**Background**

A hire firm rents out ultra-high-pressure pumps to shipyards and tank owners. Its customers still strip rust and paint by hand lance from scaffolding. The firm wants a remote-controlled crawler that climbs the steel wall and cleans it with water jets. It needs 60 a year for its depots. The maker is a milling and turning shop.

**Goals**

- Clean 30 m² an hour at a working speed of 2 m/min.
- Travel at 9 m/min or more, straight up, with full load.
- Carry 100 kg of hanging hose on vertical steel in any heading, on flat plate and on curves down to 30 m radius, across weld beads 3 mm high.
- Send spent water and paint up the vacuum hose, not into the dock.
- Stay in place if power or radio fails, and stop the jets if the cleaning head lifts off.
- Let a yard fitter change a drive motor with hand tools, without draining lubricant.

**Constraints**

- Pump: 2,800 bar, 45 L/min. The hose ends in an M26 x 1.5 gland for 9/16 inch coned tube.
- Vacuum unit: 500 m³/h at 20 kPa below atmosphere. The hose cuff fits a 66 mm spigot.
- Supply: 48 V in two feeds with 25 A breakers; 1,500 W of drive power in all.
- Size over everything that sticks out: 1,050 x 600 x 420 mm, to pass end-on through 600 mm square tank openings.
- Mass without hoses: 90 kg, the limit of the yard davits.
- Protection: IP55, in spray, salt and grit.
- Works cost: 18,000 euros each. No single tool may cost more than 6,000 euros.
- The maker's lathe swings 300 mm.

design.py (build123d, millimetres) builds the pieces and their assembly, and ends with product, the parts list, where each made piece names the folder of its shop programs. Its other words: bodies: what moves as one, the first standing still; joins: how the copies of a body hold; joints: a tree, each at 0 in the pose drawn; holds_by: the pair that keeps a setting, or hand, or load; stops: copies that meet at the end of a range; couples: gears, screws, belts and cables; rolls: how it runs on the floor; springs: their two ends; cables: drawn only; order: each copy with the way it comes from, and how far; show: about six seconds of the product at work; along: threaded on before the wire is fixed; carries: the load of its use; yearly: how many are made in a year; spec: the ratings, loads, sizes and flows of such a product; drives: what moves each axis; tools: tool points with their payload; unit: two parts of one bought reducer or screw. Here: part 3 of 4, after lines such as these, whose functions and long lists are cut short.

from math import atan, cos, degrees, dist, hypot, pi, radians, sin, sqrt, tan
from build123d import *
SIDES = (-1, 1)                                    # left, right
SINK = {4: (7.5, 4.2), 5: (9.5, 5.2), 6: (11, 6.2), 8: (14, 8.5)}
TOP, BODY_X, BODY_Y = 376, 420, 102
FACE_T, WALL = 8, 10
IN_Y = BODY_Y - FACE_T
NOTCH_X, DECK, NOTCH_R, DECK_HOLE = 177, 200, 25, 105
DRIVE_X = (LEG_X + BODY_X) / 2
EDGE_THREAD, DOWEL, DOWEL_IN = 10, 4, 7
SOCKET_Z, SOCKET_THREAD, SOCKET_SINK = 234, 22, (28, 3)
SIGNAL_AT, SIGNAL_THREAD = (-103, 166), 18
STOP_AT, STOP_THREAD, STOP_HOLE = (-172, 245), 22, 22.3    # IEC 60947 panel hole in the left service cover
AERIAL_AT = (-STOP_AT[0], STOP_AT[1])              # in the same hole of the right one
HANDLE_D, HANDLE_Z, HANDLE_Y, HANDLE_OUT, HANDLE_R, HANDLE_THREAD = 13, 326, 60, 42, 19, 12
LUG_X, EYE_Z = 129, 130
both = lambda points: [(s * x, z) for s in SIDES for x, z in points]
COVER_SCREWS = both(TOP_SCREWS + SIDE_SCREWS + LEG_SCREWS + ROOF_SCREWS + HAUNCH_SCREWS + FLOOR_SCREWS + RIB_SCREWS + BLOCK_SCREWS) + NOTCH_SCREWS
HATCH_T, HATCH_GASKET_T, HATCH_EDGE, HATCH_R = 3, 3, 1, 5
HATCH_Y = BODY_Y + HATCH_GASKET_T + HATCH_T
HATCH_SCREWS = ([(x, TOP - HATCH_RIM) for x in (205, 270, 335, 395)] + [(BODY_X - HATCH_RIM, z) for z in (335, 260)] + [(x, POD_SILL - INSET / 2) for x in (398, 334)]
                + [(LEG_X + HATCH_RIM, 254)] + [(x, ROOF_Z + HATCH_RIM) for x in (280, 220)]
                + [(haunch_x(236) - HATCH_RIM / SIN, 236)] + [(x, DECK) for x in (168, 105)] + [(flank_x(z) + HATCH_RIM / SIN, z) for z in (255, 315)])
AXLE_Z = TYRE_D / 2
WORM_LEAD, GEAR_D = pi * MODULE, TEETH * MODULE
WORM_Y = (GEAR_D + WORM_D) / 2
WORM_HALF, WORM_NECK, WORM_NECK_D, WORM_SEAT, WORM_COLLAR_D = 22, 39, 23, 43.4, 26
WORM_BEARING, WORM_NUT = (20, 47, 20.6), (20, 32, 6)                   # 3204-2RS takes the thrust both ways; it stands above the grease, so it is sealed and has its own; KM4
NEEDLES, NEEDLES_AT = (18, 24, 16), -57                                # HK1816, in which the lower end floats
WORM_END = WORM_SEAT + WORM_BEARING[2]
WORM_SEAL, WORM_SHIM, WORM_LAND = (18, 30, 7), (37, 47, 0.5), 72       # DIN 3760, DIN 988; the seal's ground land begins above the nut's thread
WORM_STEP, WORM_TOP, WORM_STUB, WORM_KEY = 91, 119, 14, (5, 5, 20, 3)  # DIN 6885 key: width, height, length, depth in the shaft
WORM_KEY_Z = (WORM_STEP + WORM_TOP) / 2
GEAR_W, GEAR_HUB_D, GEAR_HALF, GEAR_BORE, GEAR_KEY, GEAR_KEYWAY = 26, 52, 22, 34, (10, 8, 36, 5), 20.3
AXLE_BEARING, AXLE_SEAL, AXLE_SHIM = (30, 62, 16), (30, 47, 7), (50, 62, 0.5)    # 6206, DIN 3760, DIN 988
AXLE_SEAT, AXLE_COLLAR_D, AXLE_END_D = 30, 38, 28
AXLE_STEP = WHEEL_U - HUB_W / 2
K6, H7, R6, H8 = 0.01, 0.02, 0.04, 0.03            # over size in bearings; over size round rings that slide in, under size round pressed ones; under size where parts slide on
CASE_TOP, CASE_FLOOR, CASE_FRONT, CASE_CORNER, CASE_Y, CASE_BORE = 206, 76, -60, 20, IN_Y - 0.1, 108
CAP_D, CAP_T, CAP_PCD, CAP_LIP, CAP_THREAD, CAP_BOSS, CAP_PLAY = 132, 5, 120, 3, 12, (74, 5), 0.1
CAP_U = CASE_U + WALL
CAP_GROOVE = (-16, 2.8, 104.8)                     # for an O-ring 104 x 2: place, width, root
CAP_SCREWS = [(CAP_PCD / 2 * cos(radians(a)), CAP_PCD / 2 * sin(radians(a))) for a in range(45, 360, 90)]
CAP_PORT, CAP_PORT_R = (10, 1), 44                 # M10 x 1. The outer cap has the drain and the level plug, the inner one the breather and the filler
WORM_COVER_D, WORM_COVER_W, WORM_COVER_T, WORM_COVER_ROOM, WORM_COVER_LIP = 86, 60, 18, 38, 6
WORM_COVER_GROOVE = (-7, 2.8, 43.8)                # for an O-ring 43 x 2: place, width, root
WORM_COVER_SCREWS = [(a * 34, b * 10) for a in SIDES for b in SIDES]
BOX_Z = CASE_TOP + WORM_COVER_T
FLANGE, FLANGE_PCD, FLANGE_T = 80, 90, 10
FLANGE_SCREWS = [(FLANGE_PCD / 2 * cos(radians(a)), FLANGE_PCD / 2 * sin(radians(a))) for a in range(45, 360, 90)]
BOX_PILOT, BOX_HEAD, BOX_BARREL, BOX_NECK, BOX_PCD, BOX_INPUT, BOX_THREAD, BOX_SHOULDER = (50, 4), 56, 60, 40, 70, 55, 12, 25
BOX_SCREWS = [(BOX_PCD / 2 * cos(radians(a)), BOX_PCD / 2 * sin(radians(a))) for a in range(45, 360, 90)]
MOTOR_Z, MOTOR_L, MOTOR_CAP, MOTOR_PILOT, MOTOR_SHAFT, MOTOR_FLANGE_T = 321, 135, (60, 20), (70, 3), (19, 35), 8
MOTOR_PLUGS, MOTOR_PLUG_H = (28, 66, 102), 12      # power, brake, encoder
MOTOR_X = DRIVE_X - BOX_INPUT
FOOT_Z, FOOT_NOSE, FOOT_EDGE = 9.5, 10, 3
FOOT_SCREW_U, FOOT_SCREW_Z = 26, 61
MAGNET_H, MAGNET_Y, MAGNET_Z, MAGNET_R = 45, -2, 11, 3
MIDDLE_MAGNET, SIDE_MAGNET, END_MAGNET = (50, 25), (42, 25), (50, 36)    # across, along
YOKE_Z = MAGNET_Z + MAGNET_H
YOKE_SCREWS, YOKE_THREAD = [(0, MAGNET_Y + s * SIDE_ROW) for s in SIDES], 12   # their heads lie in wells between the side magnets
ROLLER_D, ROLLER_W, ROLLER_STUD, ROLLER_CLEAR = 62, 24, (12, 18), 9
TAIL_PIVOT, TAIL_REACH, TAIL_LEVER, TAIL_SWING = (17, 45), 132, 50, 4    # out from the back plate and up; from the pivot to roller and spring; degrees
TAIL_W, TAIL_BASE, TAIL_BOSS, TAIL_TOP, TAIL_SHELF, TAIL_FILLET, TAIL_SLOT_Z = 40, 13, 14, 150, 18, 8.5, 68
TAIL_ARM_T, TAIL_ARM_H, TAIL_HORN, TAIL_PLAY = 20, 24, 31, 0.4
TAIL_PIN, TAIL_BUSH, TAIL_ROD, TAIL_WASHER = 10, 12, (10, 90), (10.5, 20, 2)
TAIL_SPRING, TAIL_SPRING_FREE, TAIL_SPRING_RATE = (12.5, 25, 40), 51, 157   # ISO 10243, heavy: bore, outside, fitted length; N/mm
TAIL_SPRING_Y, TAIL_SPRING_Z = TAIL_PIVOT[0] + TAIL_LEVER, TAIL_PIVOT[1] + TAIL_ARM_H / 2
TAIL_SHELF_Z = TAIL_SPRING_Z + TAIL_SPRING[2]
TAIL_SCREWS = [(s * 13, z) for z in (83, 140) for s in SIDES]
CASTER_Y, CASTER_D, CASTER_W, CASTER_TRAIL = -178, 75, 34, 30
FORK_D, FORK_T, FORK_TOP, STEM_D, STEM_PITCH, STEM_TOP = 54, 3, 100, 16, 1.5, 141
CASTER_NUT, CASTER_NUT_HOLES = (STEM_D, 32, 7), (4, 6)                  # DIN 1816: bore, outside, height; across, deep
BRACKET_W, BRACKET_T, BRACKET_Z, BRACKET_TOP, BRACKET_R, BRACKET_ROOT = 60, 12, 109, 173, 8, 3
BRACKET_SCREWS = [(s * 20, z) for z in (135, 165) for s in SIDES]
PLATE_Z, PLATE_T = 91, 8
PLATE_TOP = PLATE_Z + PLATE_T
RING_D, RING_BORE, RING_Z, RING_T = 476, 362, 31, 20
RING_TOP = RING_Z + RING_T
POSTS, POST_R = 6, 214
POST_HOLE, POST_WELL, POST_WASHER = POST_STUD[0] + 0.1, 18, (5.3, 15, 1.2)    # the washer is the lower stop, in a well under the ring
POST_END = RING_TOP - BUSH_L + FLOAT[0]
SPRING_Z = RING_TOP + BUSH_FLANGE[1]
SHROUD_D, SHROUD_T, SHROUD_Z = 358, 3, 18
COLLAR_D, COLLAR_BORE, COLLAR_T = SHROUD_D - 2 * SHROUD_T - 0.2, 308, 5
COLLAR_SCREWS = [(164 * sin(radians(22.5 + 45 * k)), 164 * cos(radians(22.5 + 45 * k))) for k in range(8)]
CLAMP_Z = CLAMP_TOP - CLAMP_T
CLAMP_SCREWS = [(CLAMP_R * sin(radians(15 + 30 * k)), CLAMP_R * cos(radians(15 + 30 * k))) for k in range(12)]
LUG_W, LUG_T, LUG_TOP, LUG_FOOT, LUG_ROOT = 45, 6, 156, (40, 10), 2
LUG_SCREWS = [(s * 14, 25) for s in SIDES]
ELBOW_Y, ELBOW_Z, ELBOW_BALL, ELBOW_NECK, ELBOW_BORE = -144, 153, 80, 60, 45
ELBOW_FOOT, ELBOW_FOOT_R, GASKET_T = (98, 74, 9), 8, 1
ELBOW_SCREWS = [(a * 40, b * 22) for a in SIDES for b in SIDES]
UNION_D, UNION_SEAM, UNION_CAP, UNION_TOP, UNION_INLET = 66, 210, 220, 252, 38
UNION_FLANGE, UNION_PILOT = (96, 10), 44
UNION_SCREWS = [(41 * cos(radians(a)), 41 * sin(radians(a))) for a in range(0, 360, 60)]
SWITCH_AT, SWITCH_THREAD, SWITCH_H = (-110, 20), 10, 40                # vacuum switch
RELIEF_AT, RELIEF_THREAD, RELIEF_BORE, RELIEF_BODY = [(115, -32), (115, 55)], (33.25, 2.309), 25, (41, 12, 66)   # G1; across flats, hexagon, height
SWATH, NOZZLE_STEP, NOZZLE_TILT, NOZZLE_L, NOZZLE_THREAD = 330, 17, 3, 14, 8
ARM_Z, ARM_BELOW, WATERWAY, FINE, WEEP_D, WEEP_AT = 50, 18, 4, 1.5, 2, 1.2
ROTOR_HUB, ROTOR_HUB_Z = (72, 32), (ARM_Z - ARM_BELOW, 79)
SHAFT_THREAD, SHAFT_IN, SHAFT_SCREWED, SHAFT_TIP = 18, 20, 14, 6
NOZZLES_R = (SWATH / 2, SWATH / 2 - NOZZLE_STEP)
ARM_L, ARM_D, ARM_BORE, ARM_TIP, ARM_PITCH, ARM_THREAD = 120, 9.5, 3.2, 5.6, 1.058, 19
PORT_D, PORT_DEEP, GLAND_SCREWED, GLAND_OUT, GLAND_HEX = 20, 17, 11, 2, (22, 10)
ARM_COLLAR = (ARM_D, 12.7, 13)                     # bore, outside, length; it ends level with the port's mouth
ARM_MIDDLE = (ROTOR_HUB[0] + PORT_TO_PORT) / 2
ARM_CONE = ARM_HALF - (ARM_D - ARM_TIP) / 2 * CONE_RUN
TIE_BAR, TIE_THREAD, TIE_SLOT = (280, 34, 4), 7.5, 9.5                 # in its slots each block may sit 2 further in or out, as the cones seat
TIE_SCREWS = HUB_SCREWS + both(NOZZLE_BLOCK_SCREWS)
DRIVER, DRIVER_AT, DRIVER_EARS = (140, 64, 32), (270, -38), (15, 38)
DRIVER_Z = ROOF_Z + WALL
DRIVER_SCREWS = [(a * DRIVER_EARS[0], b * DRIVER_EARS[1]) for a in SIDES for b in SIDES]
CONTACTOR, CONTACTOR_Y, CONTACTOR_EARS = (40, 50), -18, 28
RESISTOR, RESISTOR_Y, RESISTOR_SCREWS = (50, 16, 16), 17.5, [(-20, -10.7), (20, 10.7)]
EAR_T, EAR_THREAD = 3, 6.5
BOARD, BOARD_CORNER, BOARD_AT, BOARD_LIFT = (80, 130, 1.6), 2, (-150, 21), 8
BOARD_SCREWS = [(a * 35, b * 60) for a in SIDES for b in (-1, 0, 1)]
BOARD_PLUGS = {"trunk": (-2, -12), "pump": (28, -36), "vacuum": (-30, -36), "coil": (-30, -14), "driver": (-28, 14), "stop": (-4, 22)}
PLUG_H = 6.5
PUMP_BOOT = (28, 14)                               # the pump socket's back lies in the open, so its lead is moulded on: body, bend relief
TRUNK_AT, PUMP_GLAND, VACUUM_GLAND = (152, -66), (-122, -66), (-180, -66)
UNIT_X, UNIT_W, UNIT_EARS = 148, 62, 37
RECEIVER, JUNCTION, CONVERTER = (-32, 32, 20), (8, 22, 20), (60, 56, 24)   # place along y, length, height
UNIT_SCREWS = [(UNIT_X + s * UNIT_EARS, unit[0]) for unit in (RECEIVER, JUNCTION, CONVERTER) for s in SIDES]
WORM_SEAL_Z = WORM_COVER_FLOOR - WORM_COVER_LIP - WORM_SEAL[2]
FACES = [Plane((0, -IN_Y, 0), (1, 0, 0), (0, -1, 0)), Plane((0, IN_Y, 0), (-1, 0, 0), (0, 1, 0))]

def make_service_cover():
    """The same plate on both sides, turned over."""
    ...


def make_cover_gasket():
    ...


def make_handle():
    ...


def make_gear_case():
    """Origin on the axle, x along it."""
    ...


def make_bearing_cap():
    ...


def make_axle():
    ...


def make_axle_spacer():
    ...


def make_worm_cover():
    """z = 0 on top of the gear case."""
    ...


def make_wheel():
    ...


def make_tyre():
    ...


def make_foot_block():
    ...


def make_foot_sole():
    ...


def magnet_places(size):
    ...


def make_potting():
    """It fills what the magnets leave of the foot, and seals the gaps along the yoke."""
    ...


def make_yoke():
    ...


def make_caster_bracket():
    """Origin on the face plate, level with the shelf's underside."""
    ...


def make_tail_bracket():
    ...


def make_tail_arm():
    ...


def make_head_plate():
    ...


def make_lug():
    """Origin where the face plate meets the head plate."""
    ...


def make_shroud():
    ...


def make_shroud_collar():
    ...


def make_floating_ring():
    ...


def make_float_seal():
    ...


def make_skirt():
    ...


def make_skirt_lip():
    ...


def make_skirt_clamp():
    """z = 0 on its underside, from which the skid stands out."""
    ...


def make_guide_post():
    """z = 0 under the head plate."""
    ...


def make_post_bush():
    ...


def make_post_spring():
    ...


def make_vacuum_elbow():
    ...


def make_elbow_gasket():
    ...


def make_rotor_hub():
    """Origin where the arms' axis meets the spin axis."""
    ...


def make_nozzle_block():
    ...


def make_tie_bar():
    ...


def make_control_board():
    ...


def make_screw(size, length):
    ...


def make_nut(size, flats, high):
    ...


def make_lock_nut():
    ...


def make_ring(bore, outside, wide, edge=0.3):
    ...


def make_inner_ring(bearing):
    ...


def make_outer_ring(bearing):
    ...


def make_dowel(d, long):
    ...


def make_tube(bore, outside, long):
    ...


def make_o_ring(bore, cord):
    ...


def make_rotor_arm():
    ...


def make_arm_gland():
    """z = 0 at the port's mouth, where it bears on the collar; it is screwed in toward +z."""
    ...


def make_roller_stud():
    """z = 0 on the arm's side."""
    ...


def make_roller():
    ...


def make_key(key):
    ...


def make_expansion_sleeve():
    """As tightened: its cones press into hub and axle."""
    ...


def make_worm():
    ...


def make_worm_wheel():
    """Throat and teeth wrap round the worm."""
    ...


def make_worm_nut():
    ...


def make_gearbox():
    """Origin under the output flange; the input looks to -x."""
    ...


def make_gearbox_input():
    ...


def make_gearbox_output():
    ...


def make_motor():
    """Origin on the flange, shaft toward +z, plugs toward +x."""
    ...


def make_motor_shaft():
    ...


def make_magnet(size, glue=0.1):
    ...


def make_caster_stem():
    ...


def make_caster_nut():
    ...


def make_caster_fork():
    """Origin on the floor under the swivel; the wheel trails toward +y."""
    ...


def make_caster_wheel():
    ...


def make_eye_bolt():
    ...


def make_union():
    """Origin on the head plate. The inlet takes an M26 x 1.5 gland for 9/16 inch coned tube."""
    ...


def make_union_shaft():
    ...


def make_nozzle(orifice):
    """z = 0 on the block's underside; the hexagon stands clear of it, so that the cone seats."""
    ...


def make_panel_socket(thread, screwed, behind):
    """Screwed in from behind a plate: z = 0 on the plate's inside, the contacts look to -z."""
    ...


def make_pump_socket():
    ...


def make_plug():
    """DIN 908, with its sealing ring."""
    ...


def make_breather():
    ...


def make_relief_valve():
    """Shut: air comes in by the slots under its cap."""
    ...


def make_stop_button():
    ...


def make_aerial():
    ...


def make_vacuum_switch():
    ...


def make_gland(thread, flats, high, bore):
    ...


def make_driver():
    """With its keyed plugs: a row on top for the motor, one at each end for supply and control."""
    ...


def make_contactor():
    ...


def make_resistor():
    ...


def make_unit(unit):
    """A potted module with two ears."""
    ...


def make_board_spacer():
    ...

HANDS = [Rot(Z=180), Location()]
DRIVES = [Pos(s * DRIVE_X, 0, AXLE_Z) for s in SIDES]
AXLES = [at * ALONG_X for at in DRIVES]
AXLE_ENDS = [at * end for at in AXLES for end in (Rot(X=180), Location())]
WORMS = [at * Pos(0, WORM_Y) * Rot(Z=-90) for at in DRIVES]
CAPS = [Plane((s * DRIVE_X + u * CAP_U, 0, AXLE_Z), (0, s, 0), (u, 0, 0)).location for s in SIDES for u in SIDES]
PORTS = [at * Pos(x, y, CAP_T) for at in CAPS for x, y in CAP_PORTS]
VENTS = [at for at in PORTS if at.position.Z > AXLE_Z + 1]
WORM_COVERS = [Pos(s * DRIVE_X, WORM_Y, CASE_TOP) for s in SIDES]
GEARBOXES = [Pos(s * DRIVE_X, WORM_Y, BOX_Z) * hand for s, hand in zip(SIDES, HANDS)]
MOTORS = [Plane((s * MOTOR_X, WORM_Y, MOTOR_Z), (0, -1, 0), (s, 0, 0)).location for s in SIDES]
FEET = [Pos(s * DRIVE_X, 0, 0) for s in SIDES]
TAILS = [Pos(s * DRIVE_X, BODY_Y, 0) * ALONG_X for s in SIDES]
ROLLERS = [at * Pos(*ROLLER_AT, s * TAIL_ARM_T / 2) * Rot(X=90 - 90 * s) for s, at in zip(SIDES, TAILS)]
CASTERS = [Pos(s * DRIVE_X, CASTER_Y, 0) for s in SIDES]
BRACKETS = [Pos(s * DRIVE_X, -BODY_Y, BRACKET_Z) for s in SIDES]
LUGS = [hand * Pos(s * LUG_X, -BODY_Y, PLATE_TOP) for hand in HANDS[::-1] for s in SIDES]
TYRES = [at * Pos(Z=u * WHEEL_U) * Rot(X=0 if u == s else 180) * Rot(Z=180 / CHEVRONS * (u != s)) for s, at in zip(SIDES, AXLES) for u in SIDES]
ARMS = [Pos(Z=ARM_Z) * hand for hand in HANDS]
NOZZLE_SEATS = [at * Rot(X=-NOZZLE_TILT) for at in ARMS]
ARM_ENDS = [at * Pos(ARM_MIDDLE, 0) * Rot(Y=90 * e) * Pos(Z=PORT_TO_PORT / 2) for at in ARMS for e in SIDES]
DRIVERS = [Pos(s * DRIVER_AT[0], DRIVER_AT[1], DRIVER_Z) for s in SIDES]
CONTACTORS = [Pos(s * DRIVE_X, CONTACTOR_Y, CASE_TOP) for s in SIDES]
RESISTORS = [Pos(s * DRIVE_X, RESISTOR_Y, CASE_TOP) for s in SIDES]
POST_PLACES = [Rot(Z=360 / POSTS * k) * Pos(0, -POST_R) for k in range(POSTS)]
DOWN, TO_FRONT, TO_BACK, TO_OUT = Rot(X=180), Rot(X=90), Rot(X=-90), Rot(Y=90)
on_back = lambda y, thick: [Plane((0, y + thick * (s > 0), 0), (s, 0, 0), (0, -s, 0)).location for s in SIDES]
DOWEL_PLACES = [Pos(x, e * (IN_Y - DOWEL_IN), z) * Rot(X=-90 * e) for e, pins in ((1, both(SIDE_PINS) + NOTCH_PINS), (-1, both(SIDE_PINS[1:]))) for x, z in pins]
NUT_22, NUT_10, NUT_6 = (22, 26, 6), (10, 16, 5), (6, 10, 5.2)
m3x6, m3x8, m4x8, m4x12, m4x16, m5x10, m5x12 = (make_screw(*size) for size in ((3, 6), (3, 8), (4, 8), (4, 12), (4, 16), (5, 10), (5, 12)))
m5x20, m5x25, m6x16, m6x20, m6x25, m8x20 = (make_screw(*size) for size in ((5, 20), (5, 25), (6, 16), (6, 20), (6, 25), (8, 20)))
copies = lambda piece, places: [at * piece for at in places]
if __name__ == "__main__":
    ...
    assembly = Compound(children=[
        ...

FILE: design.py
        *copies(m4x12, [face.location * Pos(x, z, FACE_T - SINK[4][1]) for face in FACES for x, z in COVER_SCREWS]),  # Cover screw
        *copies(make_dowel(DOWEL, 12), DOWEL_PLACES),  # Dowel
        *copies(make_cover_gasket(), on_back(BODY_Y, HATCH_GASKET_T)),  # Cover gasket
        *copies(make_service_cover(), on_back(BODY_Y + HATCH_GASKET_T, HATCH_T)),  # Service cover
        *copies(m4x12, [Pos(x, HATCH_Y, z) * TO_BACK for x, z in both(HATCH_SCREWS)]),  # Service screw
        *copies(make_handle(), [hand * Pos(BODY_X, 0, HANDLE_Z) for hand in HANDS]),  # Handle
        *copies(m6x20, [hand * Pos(BODY_X - WALL, e * HANDLE_Y, HANDLE_Z) * Rot(Y=-90) for hand in HANDS for e in SIDES]),  # Handle screw

        *copies(make_gear_case(), DRIVES),  # Gear case
        *copies(make_axle(), AXLES),  # Axle
        *copies(make_key(GEAR_KEY), [at * Pos(GEAR_BORE / 2 - GEAR_KEY[3], 0) for at in AXLES]),  # Axle key
        *copies(make_worm_wheel(), AXLES),  # Worm wheel
        *copies(make_axle_spacer(), [at * Pos(Z=GEAR_HALF) for at in AXLES]),  # Axle spacer
        *copies(make_bearing_cap(), CAPS),  # Bearing cap
        *copies(make_plug(), [at for at in PORTS if at not in VENTS]),  # Grease plug
        *copies(make_breather(), VENTS),  # Breather
        *copies(make_inner_ring(AXLE_BEARING), [at * Pos(Z=AXLE_SEAT) for at in AXLE_ENDS]),  # Axle bearing inner ring
        *copies(make_outer_ring(AXLE_BEARING), [at * Pos(Z=AXLE_SEAT) for at in AXLE_ENDS]),  # Axle bearing outer ring
        *copies(make_ring(AXLE_SEAL[0] - 0.4, *AXLE_SEAL[1:]), [at * Pos(Z=CAP_U + CAP_T - CAP_LIP - AXLE_SEAL[2]) for at in AXLE_ENDS]),  # Lip seal
        *copies(make_tube(*AXLE_SHIM), [at * Pos(Z=AXLE_SEAT + AXLE_BEARING[2]) for at in AXLE_ENDS]),  # Axle shim
        *copies(make_o_ring(104, 2), [at * Pos(Z=CAP_U + CAP_GROOVE[0] + CAP_GROOVE[1] / 2) for at in AXLE_ENDS]),  # Cap O-ring
        *copies(m6x25, [at * Pos(x, y, CAP_U + CAP_T) for at in AXLE_ENDS for x, y in CAP_SCREWS]),  # Cap screw
        *copies(make_worm(), WORMS),  # Worm
        *copies(make_key(WORM_KEY), [at * Pos(WORM_STUB / 2 - WORM_KEY[3], 0, WORM_KEY_Z) for at in WORMS]),  # Worm key
        *copies(make_inner_ring(WORM_BEARING), [at * Pos(Z=WORM_SEAT) for at in WORMS]),  # Worm bearing inner ring
        *copies(make_outer_ring(WORM_BEARING), [at * Pos(Z=WORM_SEAT) for at in WORMS]),  # Worm bearing outer ring
        *copies(make_worm_nut(), [at * Pos(Z=WORM_END) for at in WORMS]),  # Worm nut
        *copies(make_ring(*NEEDLES), [at * Pos(Z=NEEDLES_AT) for at in WORMS]),  # Needle bearing
        *copies(make_tube(*WORM_SHIM), [at * Pos(Z=WORM_END) for at in WORMS]),  # Worm shim
        *copies(make_worm_cover(), WORM_COVERS),  # Worm cover
        *copies(make_ring(WORM_SEAL[0] - 0.4, *WORM_SEAL[1:]), [at * Pos(Z=WORM_SEAL_Z) for at in WORM_COVERS]),  # Worm seal
        *copies(make_o_ring(43, 2), [at * Pos(Z=WORM_COVER_GROOVE[0] + WORM_COVER_GROOVE[1] / 2) for at in WORM_COVERS]),  # Worm O-ring
        *copies(m5x25, [at * Pos(x, y, WORM_COVER_T - SINK[5][1]) for at in WORM_COVERS for x, y in WORM_COVER_SCREWS]),  # Worm cover screw
        *copies(make_gearbox(), GEARBOXES),  # Gearbox
        *copies(make_gearbox_output(), [at * Pos(Z=WORM_STEP + 0.5) for at in WORMS]),  # Gearbox output
        *copies(make_gearbox_input(), MOTORS),  # Gearbox input
        *copies(m5x20, [at * Pos(x, y, FLANGE_T) for at in GEARBOXES for x, y in BOX_SCREWS]),  # Gearbox screw
        *copies(make_motor(), MOTORS),  # Motor
        *copies(make_motor_shaft(), MOTORS),  # Motor shaft
        *copies(m6x16, [at * Pos(x, y, -MOTOR_FLANGE_T) * DOWN for at in MOTORS for x, y in FLANGE_SCREWS]),  # Motor screw
        *copies(make_wheel(), TYRES),  # Wheel
        *copies(make_tyre(), TYRES),  # Tyre
        *copies(make_expansion_sleeve(), [at * Pos(Z=AXLE_STEP) for at in AXLE_ENDS]),  # Expansion sleeve

        *copies(make_yoke(), [at * Pos(Z=YOKE_Z) for at in FEET]),  # Yoke
        *copies(m8x20, [at * Pos(x, y, YOKE_Z) * DOWN for at in FEET for x, y in YOKE_SCREWS]),  # Yoke screw
        *copies(make_magnet(MIDDLE_MAGNET), [at * own for at in FEET for own in magnet_places(MIDDLE_MAGNET)]),  # Middle magnet
        *copies(make_magnet(SIDE_MAGNET), [at * own for at in FEET for own in magnet_places(SIDE_MAGNET)]),  # Side magnet
        *copies(make_magnet(END_MAGNET), [at * own for at in FEET for own in magnet_places(END_MAGNET)]),  # End magnet
        *copies(make_potting(), FEET),  # Potting
        *copies(make_foot_sole(), [at * Pos(Z=FOOT_Z) for at in FEET]),  # Foot sole
        *copies(make_foot_block(), FEET),  # Foot block
        *copies(m4x16, [at * Pos(a * FOOT_SCREW_U, e * (BODY_Y - SINK[4][1]), FOOT_SCREW_Z) * Rot(X=-90 * e) for e in SIDES for at in FEET for a in SIDES]),  # Foot screw
        *copies(make_caster_bracket(), BRACKETS),  # Caster bracket
        *copies(m6x16, [at * Pos(u, SINK[6][1] - BRACKET_T, z - BRACKET_Z) * TO_FRONT for at in BRACKETS for u, z in BRACKET_SCREWS]),  # Bracket screw
        *copies(make_caster_stem(), CASTERS),  # Caster stem
        *copies(make_caster_fork(), CASTERS),  # Caster fork
        *copies(make_caster_wheel(), [at * Pos(0, CASTER_TRAIL, CASTER_D / 2) * TO_OUT for at in CASTERS]),  # Caster wheel
        *copies(make_caster_nut(), [at * Pos(Z=BRACKET_Z - CASTER_NUT[2]) for at in CASTERS]),  # Caster nut
        *copies(make_tail_bracket(), TAILS),  # Tail bracket
        *copies(m6x20, [at * Pos(TAIL_BASE, z, u) * TO_OUT for at in TAILS for u, z in TAIL_SCREWS]),  # Tail screw
        *copies(make_dowel(TAIL_PIN, TAIL_W), [at * Pos(*TAIL_PIVOT, -TAIL_W / 2) for at in TAILS]),  # Tail pin
        *copies(make_tail_arm(), TAILS),  # Tail arm
        *copies(make_ring(TAIL_PIN + 0.06, TAIL_BUSH + R6, TAIL_ARM_T), [at * Pos(*TAIL_PIVOT, -TAIL_ARM_T / 2) for at in TAILS]),  # Tail bush
        *copies(make_tube(*TAIL_SPRING), [at * Pos(TAIL_SPRING_Y, TAIL_SPRING_Z) * TO_BACK for at in TAILS]),  # Tail spring
        *copies(make_tube(*TAIL_WASHER), [at * Pos(TAIL_SPRING_Y, TAIL_SPRING_Z - TAIL_ARM_H) * TO_FRONT for at in TAILS]),  # Tail washer
        *copies(make_screw(*TAIL_ROD), [at * Pos(TAIL_SPRING_Y, TAIL_SPRING_Z - TAIL_ARM_H - TAIL_WASHER[2]) * TO_FRONT for at in TAILS]),  # Tail stop screw
        *copies(make_nut(*NUT_10), [at * Pos(TAIL_SPRING_Y, TAIL_SHELF_Z + TAIL_SHELF) * TO_BACK for at in TAILS]),  # Tail nut
        *copies(make_roller_stud(), ROLLERS),  # Roller stud
        *copies(make_roller(), ROLLERS),  # Tail roller

        Pos(Z=PLATE_Z) * make_head_plate(),  # Head plate-1
        *copies(make_lug(), LUGS),  # Lug
        *copies(m5x12, [at * Pos(x, -y, LUG_FOOT[1] - SINK[5][1]) for at in LUGS for x, y in LUG_SCREWS]),  # Lug screw
        *copies(make_eye_bolt(), [at * Pos(0, -LUG_T, EYE_Z - PLATE_TOP) * TO_FRONT for at in LUGS]),  # Eye bolt
        Pos(Z=SHROUD_Z) * make_shroud(),  # Shroud-1
        Pos(Z=PLATE_Z - COLLAR_T) * make_shroud_collar(),  # Shroud collar-1
        *copies(m5x12, [Pos(x, y, PLATE_Z - COLLAR_T) * DOWN for x, y in COLLAR_SCREWS]),  # Collar screw
        Pos(Z=RING_Z) * make_floating_ring(),  # Floating ring-1
        Pos(Z=RING_Z) * make_float_seal(),  # Float seal-1
        Location() * make_skirt(),  # Skirt-1
        Location() * make_skirt_lip(),  # Skirt lip-1
        *copies(make_skirt_clamp(), [Pos(Z=CLAMP_Z) * Rot(Z=360 / POSTS * k) for k in range(POSTS)]),  # Skirt clamp
        *copies(m5x25, [Pos(x, y, CLAMP_Z + SINK[5][1]) * DOWN for x, y in CLAMP_SCREWS]),  # Skirt screw
        *copies(make_guide_post(), [at * Pos(Z=PLATE_Z) for at in POST_PLACES]),  # Guide post
        *copies(make_post_spring(), [at * Pos(Z=SPRING_Z) for at in POST_PLACES]),  # Post spring
        *copies(make_post_bush(), [at * Pos(Z=RING_TOP) for at in POST_PLACES]),  # Post bush
        *copies(make_lock_nut(), [at * Pos(Z=PLATE_TOP) for at in POST_PLACES]),  # Post nut
        *copies(make_tube(*POST_WASHER), [at * Pos(Z=POST_END) * DOWN for at in POST_PLACES]),  # Post washer
        *copies(m5x10, [at * Pos(Z=POST_END - POST_WASHER[2]) * DOWN for at in POST_PLACES]),  # Post screw
        Pos(0, ELBOW_Y, PLATE_TOP) * make_elbow_gasket(),  # Elbow gasket-1
        Pos(0, ELBOW_Y, ELBOW_Z) * make_vacuum_elbow(),  # Vacuum elbow-1
        *copies(m5x12, [Pos(x, ELBOW_Y + y, PLATE_TOP + GASKET_T + ELBOW_FOOT[2] - SINK[5][1]) for x, y in ELBOW_SCREWS]),  # Elbow screw
        Pos(Z=PLATE_TOP) * make_union(),  # Rotary union-1
        Pos(Z=PLATE_TOP) * make_union_shaft(),  # Union shaft-1
        *copies(m6x16, [Pos(x, y, PLATE_TOP + UNION_FLANGE[1]) for x, y in UNION_SCREWS]),  # Union screw
        Pos(Z=ARM_Z) * make_rotor_hub(),  # Rotor hub-1
        *copies(make_rotor_arm(), [at * Pos(ARM_MIDDLE, 0) * TO_OUT for at in ARMS]),  # Rotor arm
        *copies(make_tube(*ARM_COLLAR), ARM_ENDS),  # Arm collar
        *copies(make_arm_gland(), ARM_ENDS),  # Arm gland
        *copies(make_nozzle_block(), ARMS),  # Nozzle block
        *copies(make_nozzle(0.7), [at * Pos(NOZZLES_R[0], 0, -ARM_BELOW) * DOWN * Rot(Z=30) for at in NOZZLE_SEATS]),  # Outer nozzle
        *copies(make_nozzle(0.6), [at * Pos(NOZZLES_R[1], 0, -ARM_BELOW) * DOWN * Rot(Z=30) for at in NOZZLE_SEATS]),  # Inner nozzle
        Pos(Z=ROTOR_HUB_Z[0] - TIE_BAR[2]) * make_tie_bar(),  # Tie bar-1
        *copies(m5x10, [Pos(x, y, ROTOR_HUB_Z[0] - TIE_BAR[2]) * DOWN for x, y in TIE_SCREWS]),  # Tie screw
        Pos(*SWITCH_AT, PLATE_TOP) * make_vacuum_switch(),  # Vacuum switch-1
        *copies(make_relief_valve(), [Pos(x, y, PLATE_TOP) for x, y in RELIEF_AT]),  # Relief valve

        *copies(make_panel_socket(SOCKET_THREAD, FACE_T - SOCKET_SINK[1], 20), [Pos(s * DRIVE_X, -IN_Y, SOCKET_Z) * TO_BACK for s in SIDES]),  # Power socket
        Pos(SIGNAL_AT[0], -IN_Y, SIGNAL_AT[1]) * TO_BACK * make_pump_socket(),  # Pump socket-1
        Pos(STOP_AT[0], HATCH_Y, STOP_AT[1]) * TO_BACK * make_stop_button(),  # Stop button-1
        Pos(AERIAL_AT[0], HATCH_Y, AERIAL_AT[1]) * TO_BACK * make_aerial(),  # Aerial-1
        *copies(make_nut(*NUT_22), [Pos(x, HATCH_Y - HATCH_T, z) * TO_FRONT for x, z in (STOP_AT, AERIAL_AT)]),  # Panel nut
        *copies(make_driver(), DRIVERS),  # Servo driver
        *copies(m4x8, [at * Pos(x, y, EAR_T) for at in DRIVERS for x, y in DRIVER_SCREWS]),  # Driver screw
        *copies(make_contactor(), CONTACTORS),  # Contactor
        *copies(m4x8, [at * Pos(s * CONTACTOR_EARS, 0, EAR_T) for at in CONTACTORS for s in SIDES]),  # Contactor screw
        *copies(make_resistor(), RESISTORS),  # Braking resistor
        *copies(m3x8, [at * Pos(x, y, EAR_T) for at in RESISTORS for x, y in RESISTOR_SCREWS]),  # Resistor screw
        *copies(make_board_spacer(), [Pos(BOARD_AT[0] + x, BOARD_AT[1] + y, DECK) for x, y in BOARD_SCREWS]),  # Board spacer
        Pos(*BOARD_AT, DECK + BOARD_LIFT) * make_control_board(),  # Control board-1
        *copies(m3x6, [Pos(BOARD_AT[0] + x, BOARD_AT[1] + y, DECK + BOARD_LIFT + BOARD[2]) for x, y in BOARD_SCREWS]),  # Board screw
        Pos(UNIT_X, RECEIVER[0], DECK) * make_unit(RECEIVER),  # Receiver-1
        Pos(UNIT_X, JUNCTION[0], DECK) * make_unit(JUNCTION),  # Junction block-1
        Pos(UNIT_X, CONVERTER[0], DECK) * make_unit(CONVERTER),  # Converter-1
        *copies(m4x8, [Pos(x, y, DECK + EAR_T) for x, y in UNIT_SCREWS]),  # Module screw
        *copies(make_gland(16, 19, 25, 10), [Pos(s * TRUNK_AT[0], TRUNK_AT[1], DECK) for s in SIDES]),  # Trunk gland
        *copies(make_gland(12, 15, 22, 7), [Pos(*at, DECK) for at in (PUMP_GLAND, VACUUM_GLAND)]),  # Signal gland
    ])

# ---- The product
X, Y, Z = (lambda s=1: [s, 0, 0]), (lambda s=1: [0, s, 0]), (lambda s=1: [0, 0, s])
HANDED, FACE_PLATES = ("left", "right"), ("Face plate-1", "Back plate-1")


def some(name, count, first=0):
    return [f"{name}-{first + k + 1}" for k in range(count)]


def side(name, k, each=1):
    """The copies on the left (0) or the right (1)."""
    return some(name, each, k * each)


def put(names, way=None, travel=40, **more):
    return {"put": [names] if isinstance(names, str) else names, **({"from": way, "travel": travel} if way else {}), **more}


def group(name, *steps):
    return {"group": name, "steps": list(steps)}


def made(folder, material, finish):
    return {"folder": folder, "material": material, "finish": finish}


def bought(name, finish, material, grams, *threads):
    return {"bought": name, "finish": finish, "material": material, "grams": grams, **({"threads": list(threads)} if threads else {})}


def thread(male, d, pitch, start, end):
    at = lambda p: list(p) if isinstance(p, tuple) else [0, 0, p]
    return {"male": male, "d": d, "pitch": pitch, "from": at(start), "to": at(end)}


def standard(name, finish="stainless steel"):
    return {"bought": name, "finish": finish}


def lead(d, colour, *corners):
    """A cable on the frame through these corners, each rounded."""
    points = [Vector(c) for c in corners]
    ways = [(b - a).normalized() for a, b in zip(points, points[1:])]
    through = [(points[0], ways[0])]
    for p, a, b in zip(points[1:], ways, ways[1:]):
        back = 3.6 * d * tan(radians(a.get_angle(b)) / 2)
        through += [(p - a * back, a), (p + b * back, b)]
    through.append((points[-1], ways[-1]))
    return {"d": d, "finish": f"{colour} rubber", "through": [["frame", [round(v, 2) for v in p], [round(v, 4) for v in way]] for p, way in through]}


def pod_leads(s):
    """From the socket through the contactor to the driver, and from there to motor, brake, encoder and resistor. The socket's leads lie in loops with 200 of slack."""
    x, end, row = s * DRIVE_X, s * (DRIVER_AT[0] + DRIVER[0] / 2 + 10), DRIVER_AT[1] - DRIVER[1] / 2 + 20
    socket, top, plug, loop = 20 - IN_Y, CASE_TOP + CONTACTOR[1] + 6, DRIVER_Z + 16, TOP - 24
    rising = lambda u: [(x + u * s, socket, SOCKET_Z), (x + u * s, socket + 17, SOCKET_Z), (x + u * s, socket + 17, loop)]
    return [lead(4.5, "red", *rising(-6), (x - 6 * s, CONTACTOR_Y - 4, loop), (x - 6 * s, CONTACTOR_Y - 4, top)),
            lead(4.5, "red", (x + 9 * s, CONTACTOR_Y, top), (x + 9 * s, CONTACTOR_Y, plug - 22), (x + 9 * s, DRIVER_AT[1] + 9, plug), (end, DRIVER_AT[1] + 9, plug)),
            lead(4.5, "black", *rising(6), (x + 38 * s, DRIVER_AT[1], loop), (x + 38 * s, DRIVER_AT[1], plug), (end, DRIVER_AT[1], plug)),
            lead(4, "white", (x + s * RESISTOR[0] / 2, RESISTOR_Y, CASE_TOP + 9), (x + 40 * s, RESISTOR_Y, CASE_TOP + 9), (x + 40 * s, RESISTOR_Y, CASE_TOP + 44),
                 (x + 40 * s, DRIVER_AT[1] - 9, plug), (end, DRIVER_AT[1] - 9, plug)),
            *[lead(d, colour, (s * (MOTOR_X - at), WORM_Y - FLANGE / 2 - MOTOR_PLUG_H, MOTOR_Z), (s * (MOTOR_X - at), row, MOTOR_Z))
              for at, d, colour in zip(MOTOR_PLUGS, (9, 5, 6), ("orange", "black", "green"))]]


def coil_lead(s, *start):
    x, lane, z = s * (DRIVE_X - 12), CONTACTOR_Y + 5, TOP - 30
    return lead(4, "blue", *start, (s * 180, lane, z - 30), (s * 200, lane, z), (x, lane, z), (x, lane, CASE_TOP + CONTACTOR[1] + 6))

def bay_leads():
    on_board = lambda name, z=DECK + BOARD_LIFT + BOARD[2] + PLUG_H: (BOARD_AT[0] + BOARD_PLUGS[name][0], BOARD_AT[1] + BOARD_PLUGS[name][1], z)
    x, y = TRUNK_AT
    over, under, top, plug = DECK + 60, PLATE_TOP + 22, DECK + JUNCTION[2], DRIVER_Z + 16
    inner, loop = DRIVER_AT[0] - DRIVER[0] / 2 - 10, DECK + 100
    return [lead(9, "grey", on_board("trunk"), on_board("trunk", over), (-x, y, over), (-x, y, under), (x, y, under), (x, y, over), (x, JUNCTION[0], over), (x, JUNCTION[0], top)),
            lead(5, "grey", on_board("pump"), on_board("pump", DECK + 42), (*PUMP_GLAND, DECK + 42), (*PUMP_GLAND, SIGNAL_AT[1] - 38), (SIGNAL_AT[0] - 9, -10, SIGNAL_AT[1] - 38),
                 (SIGNAL_AT[0], -10, SIGNAL_AT[1]), (SIGNAL_AT[0], sum(PUMP_BOOT) - IN_Y, SIGNAL_AT[1])),
            lead(4, "black", on_board("vacuum"), on_board("vacuum", DECK + 40), (*VACUUM_GLAND, DECK + 40), (*VACUUM_GLAND, DECK - 24), (*SWITCH_AT, DECK - 24), (*SWITCH_AT, PLATE_TOP + SWITCH_H)),
            lead(4, "yellow", on_board("stop"), on_board("stop", loop), (STOP_AT[0], HATCH_Y - 28, loop), (STOP_AT[0], HATCH_Y - 28, STOP_AT[1] + 10)),
            lead(6, "violet", on_board("driver"), on_board("driver", DECK + 50), (-164, DRIVER_AT[1], plug), (-inner, DRIVER_AT[1], plug)),
            lead(6, "violet", (x + 20, JUNCTION[0], top), (x + 20, JUNCTION[0], DECK + 50), (164, DRIVER_AT[1], plug), (inner, DRIVER_AT[1], plug)),
            coil_lead(-1, on_board("coil"), on_board("coil", DECK + 60)),
            coil_lead(1, (x + 28, JUNCTION[0], top), (x + 28, JUNCTION[0], DECK + 60)),
            lead(5, "grey", (UNIT_X, RECEIVER[0] + RECEIVER[1] / 2, DECK + 10), (UNIT_X, JUNCTION[0] - JUNCTION[1] / 2, DECK + 10)),
            lead(5, "red", (UNIT_X, CONVERTER[0] - CONVERTER[1] / 2, DECK + 10), (UNIT_X, JUNCTION[0] + JUNCTION[1] / 2, DECK + 10)),
            lead(3, "black", (UNIT_X - 18, RECEIVER[0], top), (UNIT_X - 18, RECEIVER[0], AERIAL_AT[1] - 12), (UNIT_X - 18, 30, AERIAL_AT[1] - 12), (160, 30, loop), (AERIAL_AT[0], 58, loop),
                 (AERIAL_AT[0], 58, AERIAL_AT[1]), (AERIAL_AT[0], HATCH_Y - 14, AERIAL_AT[1])),
            lead(4, "red", (DRIVE_X, 20 - IN_Y, SOCKET_Z + 6), (DRIVE_X, 35 - IN_Y, SOCKET_Z + 6), (DRIVE_X, 35 - IN_Y, TOP - 20), (335, 9 - IN_Y, TOP - 20), (335, 9 - IN_Y, plug), (205, 9 - IN_Y, plug),
                 (195, -50, DECK + 45), (192, 20, DECK + 45), (175, CONVERTER[0] - 15, DECK + 45), (175, CONVERTER[0] - 15, DECK + CONVERTER[2]))]


def drive_steps(k):
    """One leg with its drive, built on the bench."""
    s, n, name = SIDES[k], k + 1, HANDED[k]
    rings = lambda kind, i: [f"{kind} bearing {ring} ring-{i}" for ring in ("inner", "outer")]
    ends = list(zip((2 * k + 1, 2 * k + 2), SIDES))
    return [
        group(f"{name} worm", put(f"Worm-{n}"), put(rings("Worm", n), Z(), 90), put(f"Worm nut-{n}", Z(), 65)),
        group(f"{name} worm cover", put(f"Worm cover-{n}"), put(f"Worm seal-{n}", Z(-1), 25), put(f"Worm O-ring-{n}", Z(-1), 15)),
        group(f"{name} axle", put(f"Axle-{n}"), put(f"Axle key-{n}", Y(), 15), put(f"Worm wheel-{n}", X(), 140), put(f"Axle spacer-{n}", X(), 100),
              *[put(rings("Axle", i), X(u), 80) for i, u in ends]),
        *[group(f"cap {i}", put(f"Bearing cap-{i}"), put(f"Lip seal-{i}", X(-u), 35), put(f"Axle shim-{i}", X(-u), 25), put(f"Cap O-ring-{i}", X(-u), 15)) for i, u in ends],
        group(f"{name} side wall", put(f"Side wall-{n}"), put(side("Dowel", k, 2), Y(), 15), put(f"Dowel-{7 + k}", Y(-1), 15), put(f"Handle-{n}", X(s), 20), put(side("Handle screw", k, 2), X(-s), 30)),
        # The rubber is pressed and cured on the wheel in its mould
        *[group(f"wheel {i}", put(f"Wheel-{i}"), put(f"Tyre-{i}", in_place="poured")) for i, u in ends],
        group(f"{name} drive", put(f"Gear case-{n}"), put(f"Needle bearing-{n}", Z(), 140), put(f"@{name} axle", X(), 170),
              put(f"@{name} side wall", X(s), 80), put(f"Leg wall-{n}", X(-s), 80),
              *[step for i, u in ends for step in (put(f"@cap {i}", X(u), 90), put(side("Cap screw", i - 1, 4), X(u)))],
              put(f"@{name} worm", Z(), 140, lead=WORM_LEAD, at=[s * DRIVE_X, WORM_Y, AXLE_Z]), put(f"Worm shim-{n}", Z(), 70),
              put(f"@{name} worm cover", Z(), 70), put(side("Worm cover screw", k, 4), Z(), 30), put(f"Worm key-{n}", Y(-1), 10),
              *[put(plugs, X(u), 20) for u, plugs in ((s, side("Grease plug", k, 3)[k:k + 2]), (-s, [side("Grease plug", k, 3)[k - 1], f"Breather-{n}"]))],
              put(f"Braking resistor-{n}", Z(), 20), put(side("Resistor screw", k, 2), Z(), 20), put(f"Contactor-{n}", Z(), 20), put(side("Contactor screw", k, 2), Z(), 70),
              put([f"Gearbox-{n}", f"Gearbox output-{n}", f"Gearbox input-{n}"], Z(), 70), put(side("Gearbox screw", k, 4), Z(), 170),
              put([f"Motor-{n}", f"Motor shaft-{n}"], X(-s), 50), put(side("Motor screw", k, 4), X(-s), 140),
              *[step for i, u in ends for step in (put(f"@wheel {i}", X(u), 60), put(f"Expansion sleeve-{i}", X(u), 50))]),
        group(f"{name} roof", put(f"Arch roof-{n}"), put(f"Servo driver-{n}", Z(), 20), put(side("Driver screw", k, 4), Z(), 60))]


def magnets(k):
    return side("Middle magnet", k, 4) + side("End magnet", k, 4) + side("Side magnet", k, 4)


def foot_steps(k):
    """The foot is potted on the bench, upside down, with plugs in its two wells."""
    n, name = k + 1, HANDED[k]
    return [group(f"{name} foot", put(f"Yoke-{n}"), *[put(magnet, Z(-1), 60) for magnet in magnets(k)], put(f"Foot block-{n}", Z(-1), 80),
                  put(side("Foot screw", k, 2), Y(-1), 20), put(side("Foot screw", k + 2, 2), Y(), 20), put(f"Potting-{n}", in_place="poured"), put(f"Foot sole-{n}", Z(-1), 10)),
            put(f"@{name} foot", Z(-1), 80), put(side("Yoke screw", k, 2), Z(-1), 70)]


def tail_steps(k):
    """The arm hangs down while its spring goes in; the stop screw then draws it up, and the nut locks it."""
    s, n, name = SIDES[k], k + 1, HANDED[k]
    return [group(f"{name} tail arm", put(f"Tail arm-{n}"), put(f"Tail bush-{n}", X(s), 25), put([f"Roller stud-{n}", f"Tail roller-{n}"], X(s), 25)),
            group(f"{name} tail", put(f"Tail bracket-{n}"), put(f"@{name} tail arm", Y(), 40), put(f"Tail pin-{n}", X(s), 45)),
            put(f"@{name} tail", Y(), 20), put(side("Tail screw", k, 4), Y(), 25), put(f"Tail spring-{n}", Y(), 30),
            put(f"Tail washer-{n}", Z(-1), 20), put(f"Tail stop screw-{n}", Z(-1), 95), put(f"Tail nut-{n}", Z(), 15)]


def walls(names, screws, travel=200):
    """Each wall is pushed against its dowels or its neighbour, and at once screwed to the back plate."""
    return [put(names, Y(-1), travel), put(holding(BACK_SCREWS, screws), Y(), 20)]


def seams(k):
    """Where the walls of one pod meet each other and the face plates."""
    ring = [f"{name}-{k + 1}" for name in ("Top plate", "Side wall", "Gear case", "Leg wall", "Arch roof", "Haunch plate")] + [f"{HANDED[k].title()} bay floor-1"]
    caps = side("Bearing cap", k, 2)[::-SIDES[k]]
    return [*zip(["Notch plate-1"] + ring, ring + ["Notch plate-1"]), *[(face, piece) for face in FACE_PLATES for piece in ring], *zip(caps, (ring[1], ring[3]))]


def arm_steps(k):
    s, n = SIDES[k], k + 1
    return [group(f"arm {n}", put(f"Rotor arm-{n}"), *[put(f"{name}-{2 * k + i + 1}", X(e * s), 35) for name in ("Arm gland", "Arm collar") for i, e in enumerate(SIDES)]),
            group(f"block {n}", put(f"Nozzle block-{n}"), put([f"Outer nozzle-{n}", f"Inner nozzle-{n}"], [0, -s * sin(radians(NOZZLE_TILT)), -cos(radians(NOZZLE_TILT))], 20))]


ALLOY, SHEET, HARD, AGED, WETTED = "aluminium 6061-T6", "aluminium 5052-H32", "stainless steel 420", "stainless steel 17-4PH", "stainless steel 316"
SATIN, STEEL = "aluminium", "stainless steel"
MOTOR = "brushless servo motor 80 frame 48 V 750 W 19 A 3000 rpm (3500 at most) 2.4 Nm with 24 V spring brake 3.2 Nm and 17-bit encoder"
GEARBOX = "right-angle planetary gearbox size 60, 7:1, 25 Nm, sealed, with clamp hub 19 and keyed hollow output 14"
CASTER = "heavy-duty stainless swivel caster 75 x 34 with hardened races, cast nylon wheel and M16 x 1.5 stem, 250 kg"
ROLLER = "nylon stud roller 62 x 24 on stainless ball bearings, M12 stud, 200 kg"
UNION = "rotary union 3000 bar 45 L/min with thrust bearings and eddy-current governor 500 rpm"
FRONT_SCREWS, BACK_SCREWS = side("Cover screw", 0, len(COVER_SCREWS)), side("Cover screw", 1, len(COVER_SCREWS))
holding = lambda screws, points: [name for name, at in zip(screws, COVER_SCREWS) if at in both(points)]
rest = lambda screws, points: [name for name in screws if name not in holding(screws, points)]
BOX_TAPS = [thread(False, 6, 1, (-BOX_INPUT, y, MOTOR_Z - BOX_Z + z), (BOX_THREAD - BOX_INPUT, y, MOTOR_Z - BOX_Z + z)) for y, z in FLANGE_SCREWS]
behind = lambda s, out, z: [s * DRIVE_X, BODY_Y + out, z]
HUB_END = ROTOR_HUB_Z[1] - PLATE_TOP
MOTOR_TORQUE, EFFICIENCY, TRAVEL_SPEED = 2.39, 0.94 * 0.6, 11000 / 60    # 11 m/min takes 2870 rpm

product = {
    "name": "Water-jet rust removal crawler",
    "yearly": 60,
    "pieces": {
        **{name: made(name.lower().replace(" ", "_"), ALLOY, SATIN) for name in (
            "Face plate", "Back plate", "Side wall", "Leg wall", "Top plate", "Arch roof", "Haunch plate", "Left bay floor", "Right bay floor", "Bridge rib", "Lug block",
            "Gear case", "Bearing cap", "Worm cover", "Wheel", "Foot block", "Tail bracket", "Tail arm", "Head plate", "Lug")},
        "Notch plate": made("notch_plate", SHEET, SATIN),
        "Service cover": made("service_cover", SHEET, SATIN),
        "Cover gasket": made("cover_gasket", "rubber EPDM", "black rubber"),
        "Handle": made("handle", "stainless steel 304", "chrome"),
        "Caster bracket": made("caster_bracket", "stainless steel 304", STEEL),
        "Axle": made("axle", HARD, STEEL),
        "Axle spacer": made("axle_spacer", "stainless steel 304", STEEL),
        "Tyre": made("tyre", "rubber NR", "black rubber"),
        "Yoke": made("yoke", "mild steel S235", "nickel"),
        "Foot sole": made("foot_sole", WETTED, STEEL),
        "Shroud": made("shroud", SHEET, SATIN),
        "Shroud collar": made("shroud_collar", SHEET, SATIN),
        "Float seal": made("float_seal", "foam", "black foam"),
        "Skirt": made("skirt", "rubber EPDM", "black rubber"),
        "Skirt lip": made("skirt_lip", "rubber EPDM", "black rubber"),
        "Skirt clamp": made("skirt_clamp", "acetal (POM)", "black plastic"),
        "Guide post": made("guide_post", "stainless steel 303", STEEL),
        "Floating ring": made("floating_ring", ALLOY, SATIN),
        "Post bush": made("post_bush", "acetal (POM)", "grey plastic"),
        "Post spring": made("post_spring", "stainless steel 304", STEEL),
        "Vacuum elbow": made("vacuum_elbow", "stainless steel 304", STEEL),
        "Elbow gasket": made("elbow_gasket", "rubber EPDM", "black rubber"),
        "Rotor hub": made("rotor_hub", AGED, STEEL),
        "Tie bar": made("tie_bar", WETTED, STEEL),
        "Nozzle block": made("nozzle_block", AGED, STEEL),
        "Control board": made("control_board", "FR4", "green plastic"),

        **{name: standard(f"ISO4762 {size}") for name, size in (
            ("Cover screw", "M4x12"), ("Handle screw", "M6x20"), ("Cap screw", "M6x25"), ("Gearbox screw", "M5x20"), ("Motor screw", "M6x16"), ("Yoke screw", "M8x20"),
            ("Foot screw", "M4x16"), ("Lug screw", "M5x12"), ("Collar screw", "M5x12"), ("Skirt screw", "M5x25"), ("Elbow screw", "M5x12"), ("Union screw", "M6x16"),
            ("Driver screw", "M4x8"), ("Contactor screw", "M4x8"), ("Resistor screw", "M3x8"), ("Board screw", "M3x6"), ("Module screw", "M4x8"),
            ("Service screw", "M4x12"), ("Tail screw", "M6x20"), ("Tail stop screw", "M10x90"), ("Post screw", "M5x10"), ("Tie screw", "M5x10"), ("Worm cover screw", "M5x25"))},
        "Bracket screw": standard("ISO4762 M6x16", "blackened steel"),
        "Dowel": standard("ISO2338 4x12"),
        "Caster nut": bought("round nut with side holes DIN 1816 M16 x 1.5", STEEL, "stainless steel", 31, thread(False, STEM_D, STEM_PITCH, 0, CASTER_NUT[2])),
        "Tail pin": standard("ISO2338 10x40"),
        "Tail washer": standard("ISO7089 M10"),
        "Tail nut": standard("ISO4035 M10"),
        "Post nut": standard("ISO7040 M6"),
        "Post washer": bought("large washer ISO 7093 5.3 x 15 x 1.2", STEEL, "stainless steel", 1.5),
        "Cap O-ring": standard("ORING 104x2", "black rubber"),
        "Worm O-ring": standard("ORING 43x2", "black rubber"),
        "Trunk gland": standard("GLAND M16", "black plastic"),
        "Signal gland": standard("GLAND M12", "black plastic"),
        "Axle key": bought("parallel key DIN 6885 A 10 x 8 x 36", "steel", "steel C45", 21),
        "Worm key": bought("parallel key DIN 6885 A 5 x 5 x 20", "steel", "steel C45", 4),
        "Axle bearing inner ring": bought("ball bearing 6206-2RS 30 x 62 x 16", "steel", "bearing steel 100Cr6", 65),
        "Axle bearing outer ring": bought("ball bearing 6206-2RS 30 x 62 x 16", "steel", "bearing steel 100Cr6", 135),
        "Axle shim": bought("shim ring DIN 988 50 x 62 x 0.5", "steel", "steel", 4),
        "Worm shim": bought("shim ring DIN 988 37 x 47 x 0.5", "steel", "steel", 2.5),
        "Worm": bought("ground worm shaft, module 3.15, one start, for 63 centres, case-hardened, with finished seats", "steel", "case-hardening steel 16MnCr5", 580,
                       thread(True, WORM_NUT[0], 1, WORM_END - 1, WORM_LAND)),
        "Worm wheel": bought("throated worm wheel, module 3.15, 30 teeth, for 63 centres, spun-cast CuSn12Ni, bore 34 with keyway, 210 Nm", "bronze", "bronze", 1410),
        "Worm bearing inner ring": bought("double-row angular contact ball bearing 3204-2RS 20 x 47 x 20.6", "steel", "bearing steel 100Cr6", 55),
        "Worm bearing outer ring": bought("double-row angular contact ball bearing 3204-2RS 20 x 47 x 20.6", "steel", "bearing steel 100Cr6", 105),
        "Worm nut": bought("self-locking bearing nut KM4, M20 x 1", "steel", "steel", 19, thread(False, WORM_NUT[0], 1, 0, WORM_NUT[2])),
        "Needle bearing": bought("drawn-cup needle bearing HK1816 18 x 24 x 16", "steel", "bearing steel 100Cr6", 18),
        "Lip seal": bought("radial shaft lip seal DIN 3760 30 x 47 x 7 NBR", "black rubber", "rubber NBR", 14),
        "Worm seal": bought("radial shaft lip seal DIN 3760 18 x 30 x 7 NBR", "black rubber", "rubber NBR", 6),
        "Grease plug": bought("screw plug DIN 908 M10 x 1 with sealing ring", STEEL, "stainless steel", 8, thread(True, *CAP_PORT, 0, -8)),
        "Breather": bought("oil-repellent membrane breather M10 x 1, IP68", STEEL, "stainless steel", 9, thread(True, *CAP_PORT, 0, -8)),
        "Gearbox": bought(GEARBOX, "aluminium", "aluminium", 1050, *BOX_TAPS),
        "Gearbox output": bought(GEARBOX, "steel", "steel", 320),
        "Gearbox input": bought(GEARBOX, "steel", "steel", 130),
        "Motor": bought(MOTOR, "black paint", "aluminium", 2200),
        "Motor shaft": bought(MOTOR, "steel", "steel", 700),
        "Expansion sleeve": bought("self-centring keyless expansion sleeve 28 x 44 x 25, eight M4, 300 Nm, nickel plated", "nickel", "steel", 170),
        **{name: bought(f"neodymium block magnet {grade} {a} x {b} x {MAGNET_H}, magnetised through {through}, epoxy coated", "dark grey paint", "neodymium", round(a * b * MAGNET_H * 0.0075))
           for name, grade, (a, b), through in (("Middle magnet", "N50H", MIDDLE_MAGNET, MAGNET_H), ("Side magnet", "N45SH", SIDE_MAGNET, SIDE_MAGNET[1]), ("End magnet", "N50H", END_MAGNET, MAGNET_H))},
        "Potting": bought("two-part epoxy potting resin", "black plastic", "epoxy", 92),
        "Roller stud": bought(ROLLER, STEEL, "stainless steel", 70, thread(True, ROLLER_STUD[0], 1.75, 0, -ROLLER_STUD[1])),
        "Tail roller": bought(ROLLER, "#d8d8d4 plastic", "PA6", 90),
        "Tail bush": bought("PTFE-lined bronze plain bush 10 x 12 x 20", "bronze", "bronze", 5),
        "Tail spring": bought(f"die spring ISO 10243 heavy, 25 x 12.5, free length {TAIL_SPRING_FREE}, {TAIL_SPRING_RATE} N/mm, powder coated", "red paint", "spring steel", 75),
        "Caster stem": bought(CASTER, STEEL, "stainless steel", 85, thread(True, STEM_D, STEM_PITCH, FORK_TOP + 1, STEM_TOP)),
        "Caster fork": bought(CASTER, STEEL, "stainless steel", 340),
        "Caster wheel": bought(CASTER, "#d8d8d4 plastic", "PA6", 150),
        "Eye bolt": bought("stainless long-shank eye bolt M8 x 25, eye to DIN 580, 140 kg", "chrome", "stainless steel", 60, thread(True, 8, 1.25, 0, -25)),
        "Rotary union": bought(UNION, "chrome", "stainless steel", 2700, thread(False, 26, FINE, UNION_TOP - PLATE_TOP, UNION_TOP - PLATE_TOP - 20)),
        "Union shaft": bought(UNION, STEEL, "stainless steel", 350, thread(True, SHAFT_THREAD, FINE, HUB_END + 1, HUB_END - SHAFT_SCREWED)),
        "Rotor arm": bought(f"coned and threaded high-pressure tube nipple 3/8 inch x {ARM_L}, 4140 bar", STEEL, WETTED, 58,
                            *[thread(True, ARM_D, ARM_PITCH, s * ARM_CONE, s * (ARM_CONE - ARM_THREAD)) for s in SIDES]),
        "Arm collar": bought("collar for 3/8 inch high-pressure tube, 4140 bar", STEEL, WETTED, 6, thread(False, ARM_D, ARM_PITCH, 0, ARM_COLLAR[2])),
        "Arm gland": bought("gland nut M20 x 1.5 for 3/8 inch high-pressure tube, 4140 bar", STEEL, WETTED, 48, thread(True, PORT_D, FINE, -GLAND_OUT, GLAND_SCREWED)),
        "Outer nozzle": bought("sapphire jet nozzle 0.7 in coned holder M8 x 1, 3000 bar", STEEL, "stainless steel", 12, thread(True, 8, 1, 0, -NOZZLE_THREAD)),
        "Inner nozzle": bought("sapphire jet nozzle 0.6 in coned holder M8 x 1, 3000 bar", STEEL, "stainless steel", 12, thread(True, 8, 1, 0, -NOZZLE_THREAD)),
        "Vacuum switch": bought("vacuum switch 24 V 1 A, -10 kPa, M10 x 1, with moulded-on lead, IP67", STEEL, "stainless steel", 70, thread(True, SWITCH_THREAD, 1, 0, -PLATE_T)),
        "Relief valve": bought("spring-loaded vacuum relief valve G1, bore 25, opens at -15 kPa", SATIN, "aluminium", 140, thread(True, *RELIEF_THREAD, 0, -PLATE_T)),
        "Power socket": bought("keyed 2-pole panel socket M22 x 1, 60 V 50 A, IP67", "black plastic", "PA6", 35, thread(True, SOCKET_THREAD, 1, 0, SOCKET_SINK[1] - FACE_T)),
        "Pump socket": bought("keyed 4-pole panel socket M18 x 1 with potted contacts and moulded-on PUR lead, 24 V 4 A, IP68 front and back", "black plastic", "PA6", 30, thread(True, SIGNAL_THREAD, 1, 0, 1 - FACE_T)),
        "Stop button": bought("emergency stop button switch M22 x 1, latching, 24 V 6 A, IP67", "red plastic", "PA6", 55, thread(True, STOP_THREAD, 1, 0, -12)),
        "Aerial": bought("puck aerial 433 MHz, M22 x 1 stud, IP67", "black plastic", "ABS", 40, thread(True, STOP_THREAD, 1, 0, -14)),
        "Panel nut": bought("panel lock nut M22 x 1", "nickel", "brass", 8, thread(False, STOP_THREAD, 1, 0, NUT_22[2])),
        "Servo driver": bought("servo driver 48 V 20 A (60 A peak), CANopen, with isolated control side, brake output, chopper and keyed plugs", "black paint", "aluminium", 420),
        "Contactor": bought("sealed DC contactor 48 V 100 A, coil 24 V 5 W", "white plastic", "PA6", 180),
        "Braking resistor": bought("aluminium-clad braking resistor 10 ohm 50 W", "brass", "aluminium", 32),
        "Receiver": bought("radio receiver 433 MHz 500 m with CAN output and dual safety stop relay 4 A, 24 V 2 W", "dark grey plastic", "ABS", 70),
        "Junction block": bought("14-way terminal block with keyed plugs, 24 V 8 A", "green plastic", "PA6", 40),
        "Converter": bought("DC-DC converter 48 V to 24 V 4 A, fused, potted", "aluminium", "aluminium", 190),
        "Board spacer": bought("hexagon spacer M3 x 8 male-female", "nickel", "brass", 2, thread(True, 3, 0.5, 0, -6), thread(False, 3, 0.5, BOARD_LIFT, BOARD_LIFT - 6)),
    },
    "bodies": {
        "frame": ["Back plate-1"],
        **{f"{name} wheels": [copy for piece, each in (("Axle", 1), ("Axle key", 1), ("Worm wheel", 1), ("Axle spacer", 1), ("Axle bearing inner ring", 2), ("Wheel", 2), ("Tyre", 2), ("Expansion sleeve", 2))
                              for copy in side(piece, k, each)] for k, name in enumerate(HANDED)},
        **{f"{name} worm": side("Worm", k) + side("Worm key", k) + side("Worm bearing inner ring", k) + side("Worm nut", k) + side("Gearbox output", k) for k, name in enumerate(HANDED)},
        **{f"{name} motor": side("Motor shaft", k) + side("Gearbox input", k) for k, name in enumerate(HANDED)},
        **{f"{name} fork": side("Caster fork", k) for k, name in enumerate(HANDED)},
        **{f"{name} caster wheel": side("Caster wheel", k) for k, name in enumerate(HANDED)},
        **{f"{name} tail": side("Tail arm", k) + side("Tail bush", k) + side("Roller stud", k) for k, name in enumerate(HANDED)},
        **{f"{name} tail roller": side("Tail roller", k) for k, name in enumerate(HANDED)},
        "jet rotor": ["Union shaft-1", "Rotor hub-1", *some("Rotor arm", 2), *some("Arm collar", 4), *some("Arm gland", 4), *some("Nozzle block", 2), *some("Outer nozzle", 2), *some("Inner nozzle", 2),
                      "Tie bar-1", *some("Tie screw", len(TIE_SCREWS))],
        "skirt": ["Floating ring-1", "Float seal-1", "Skirt-1", "Skirt lip-1", *some("Skirt clamp", POSTS), *some("Skirt screw", len(CLAMP_SCREWS)), *some("Post bush", POSTS)],
    },
    # Every screw and socket goes in with medium threadlocker, which also seals its hole; the high-pressure threads get anti-seize only.
    # The magnets are bonded in a jig and then potted; the shroud is TIG welded to its collar.
    # An expansion sleeve grips axle and hub all round when its screws draw its cones together, and lets go again
    "joins": [
        *[[f"Dowel-{k + 1}", wall, "press"] for k, wall in enumerate([*["Side wall-1"] * 2, *["Side wall-2"] * 2, *["Notch plate-1"] * 2, *some("Side wall", 2)])],
        *[join for k in range(4) for join in (
            [f"Axle bearing inner ring-{k + 1}", f"Axle-{k // 2 + 1}", "press"], [f"Lip seal-{k + 1}", f"Bearing cap-{k + 1}", "press"], [f"Tyre-{k + 1}", f"Wheel-{k + 1}", "overmould"],
            [f"Expansion sleeve-{k + 1}", f"Axle-{k // 2 + 1}", "press"], [f"Expansion sleeve-{k + 1}", f"Wheel-{k + 1}", "press"])],
        *[join for n in (1, 2) for join in (
            [f"Worm bearing inner ring-{n}", f"Worm-{n}", "press"], [f"Needle bearing-{n}", f"Gear case-{n}", "press"], [f"Worm seal-{n}", f"Worm cover-{n}", "press"],
            [f"Gearbox input-{n}", f"Motor shaft-{n}", "clamp"],
            [f"Tail pin-{n}", f"Tail bracket-{n}", "press"], [f"Tail bush-{n}", f"Tail arm-{n}", "press"],
            [f"Potting-{n}", f"Foot block-{n}", "glue"], [f"Foot sole-{n}", f"Potting-{n}", "glue"])],
        *[[magnet, f"Yoke-{k + 1}", "glue"] for k in range(2) for magnet in magnets(k)],
        *[[bush, "Floating ring-1", "press"] for bush in some("Post bush", POSTS)],
        *[[*seam, "glue"] for seam in [(face, "Notch plate-1") for face in FACE_PLATES] + seams(0) + seams(1)],
        ["Shroud-1", "Shroud collar-1", "weld"],
    ],
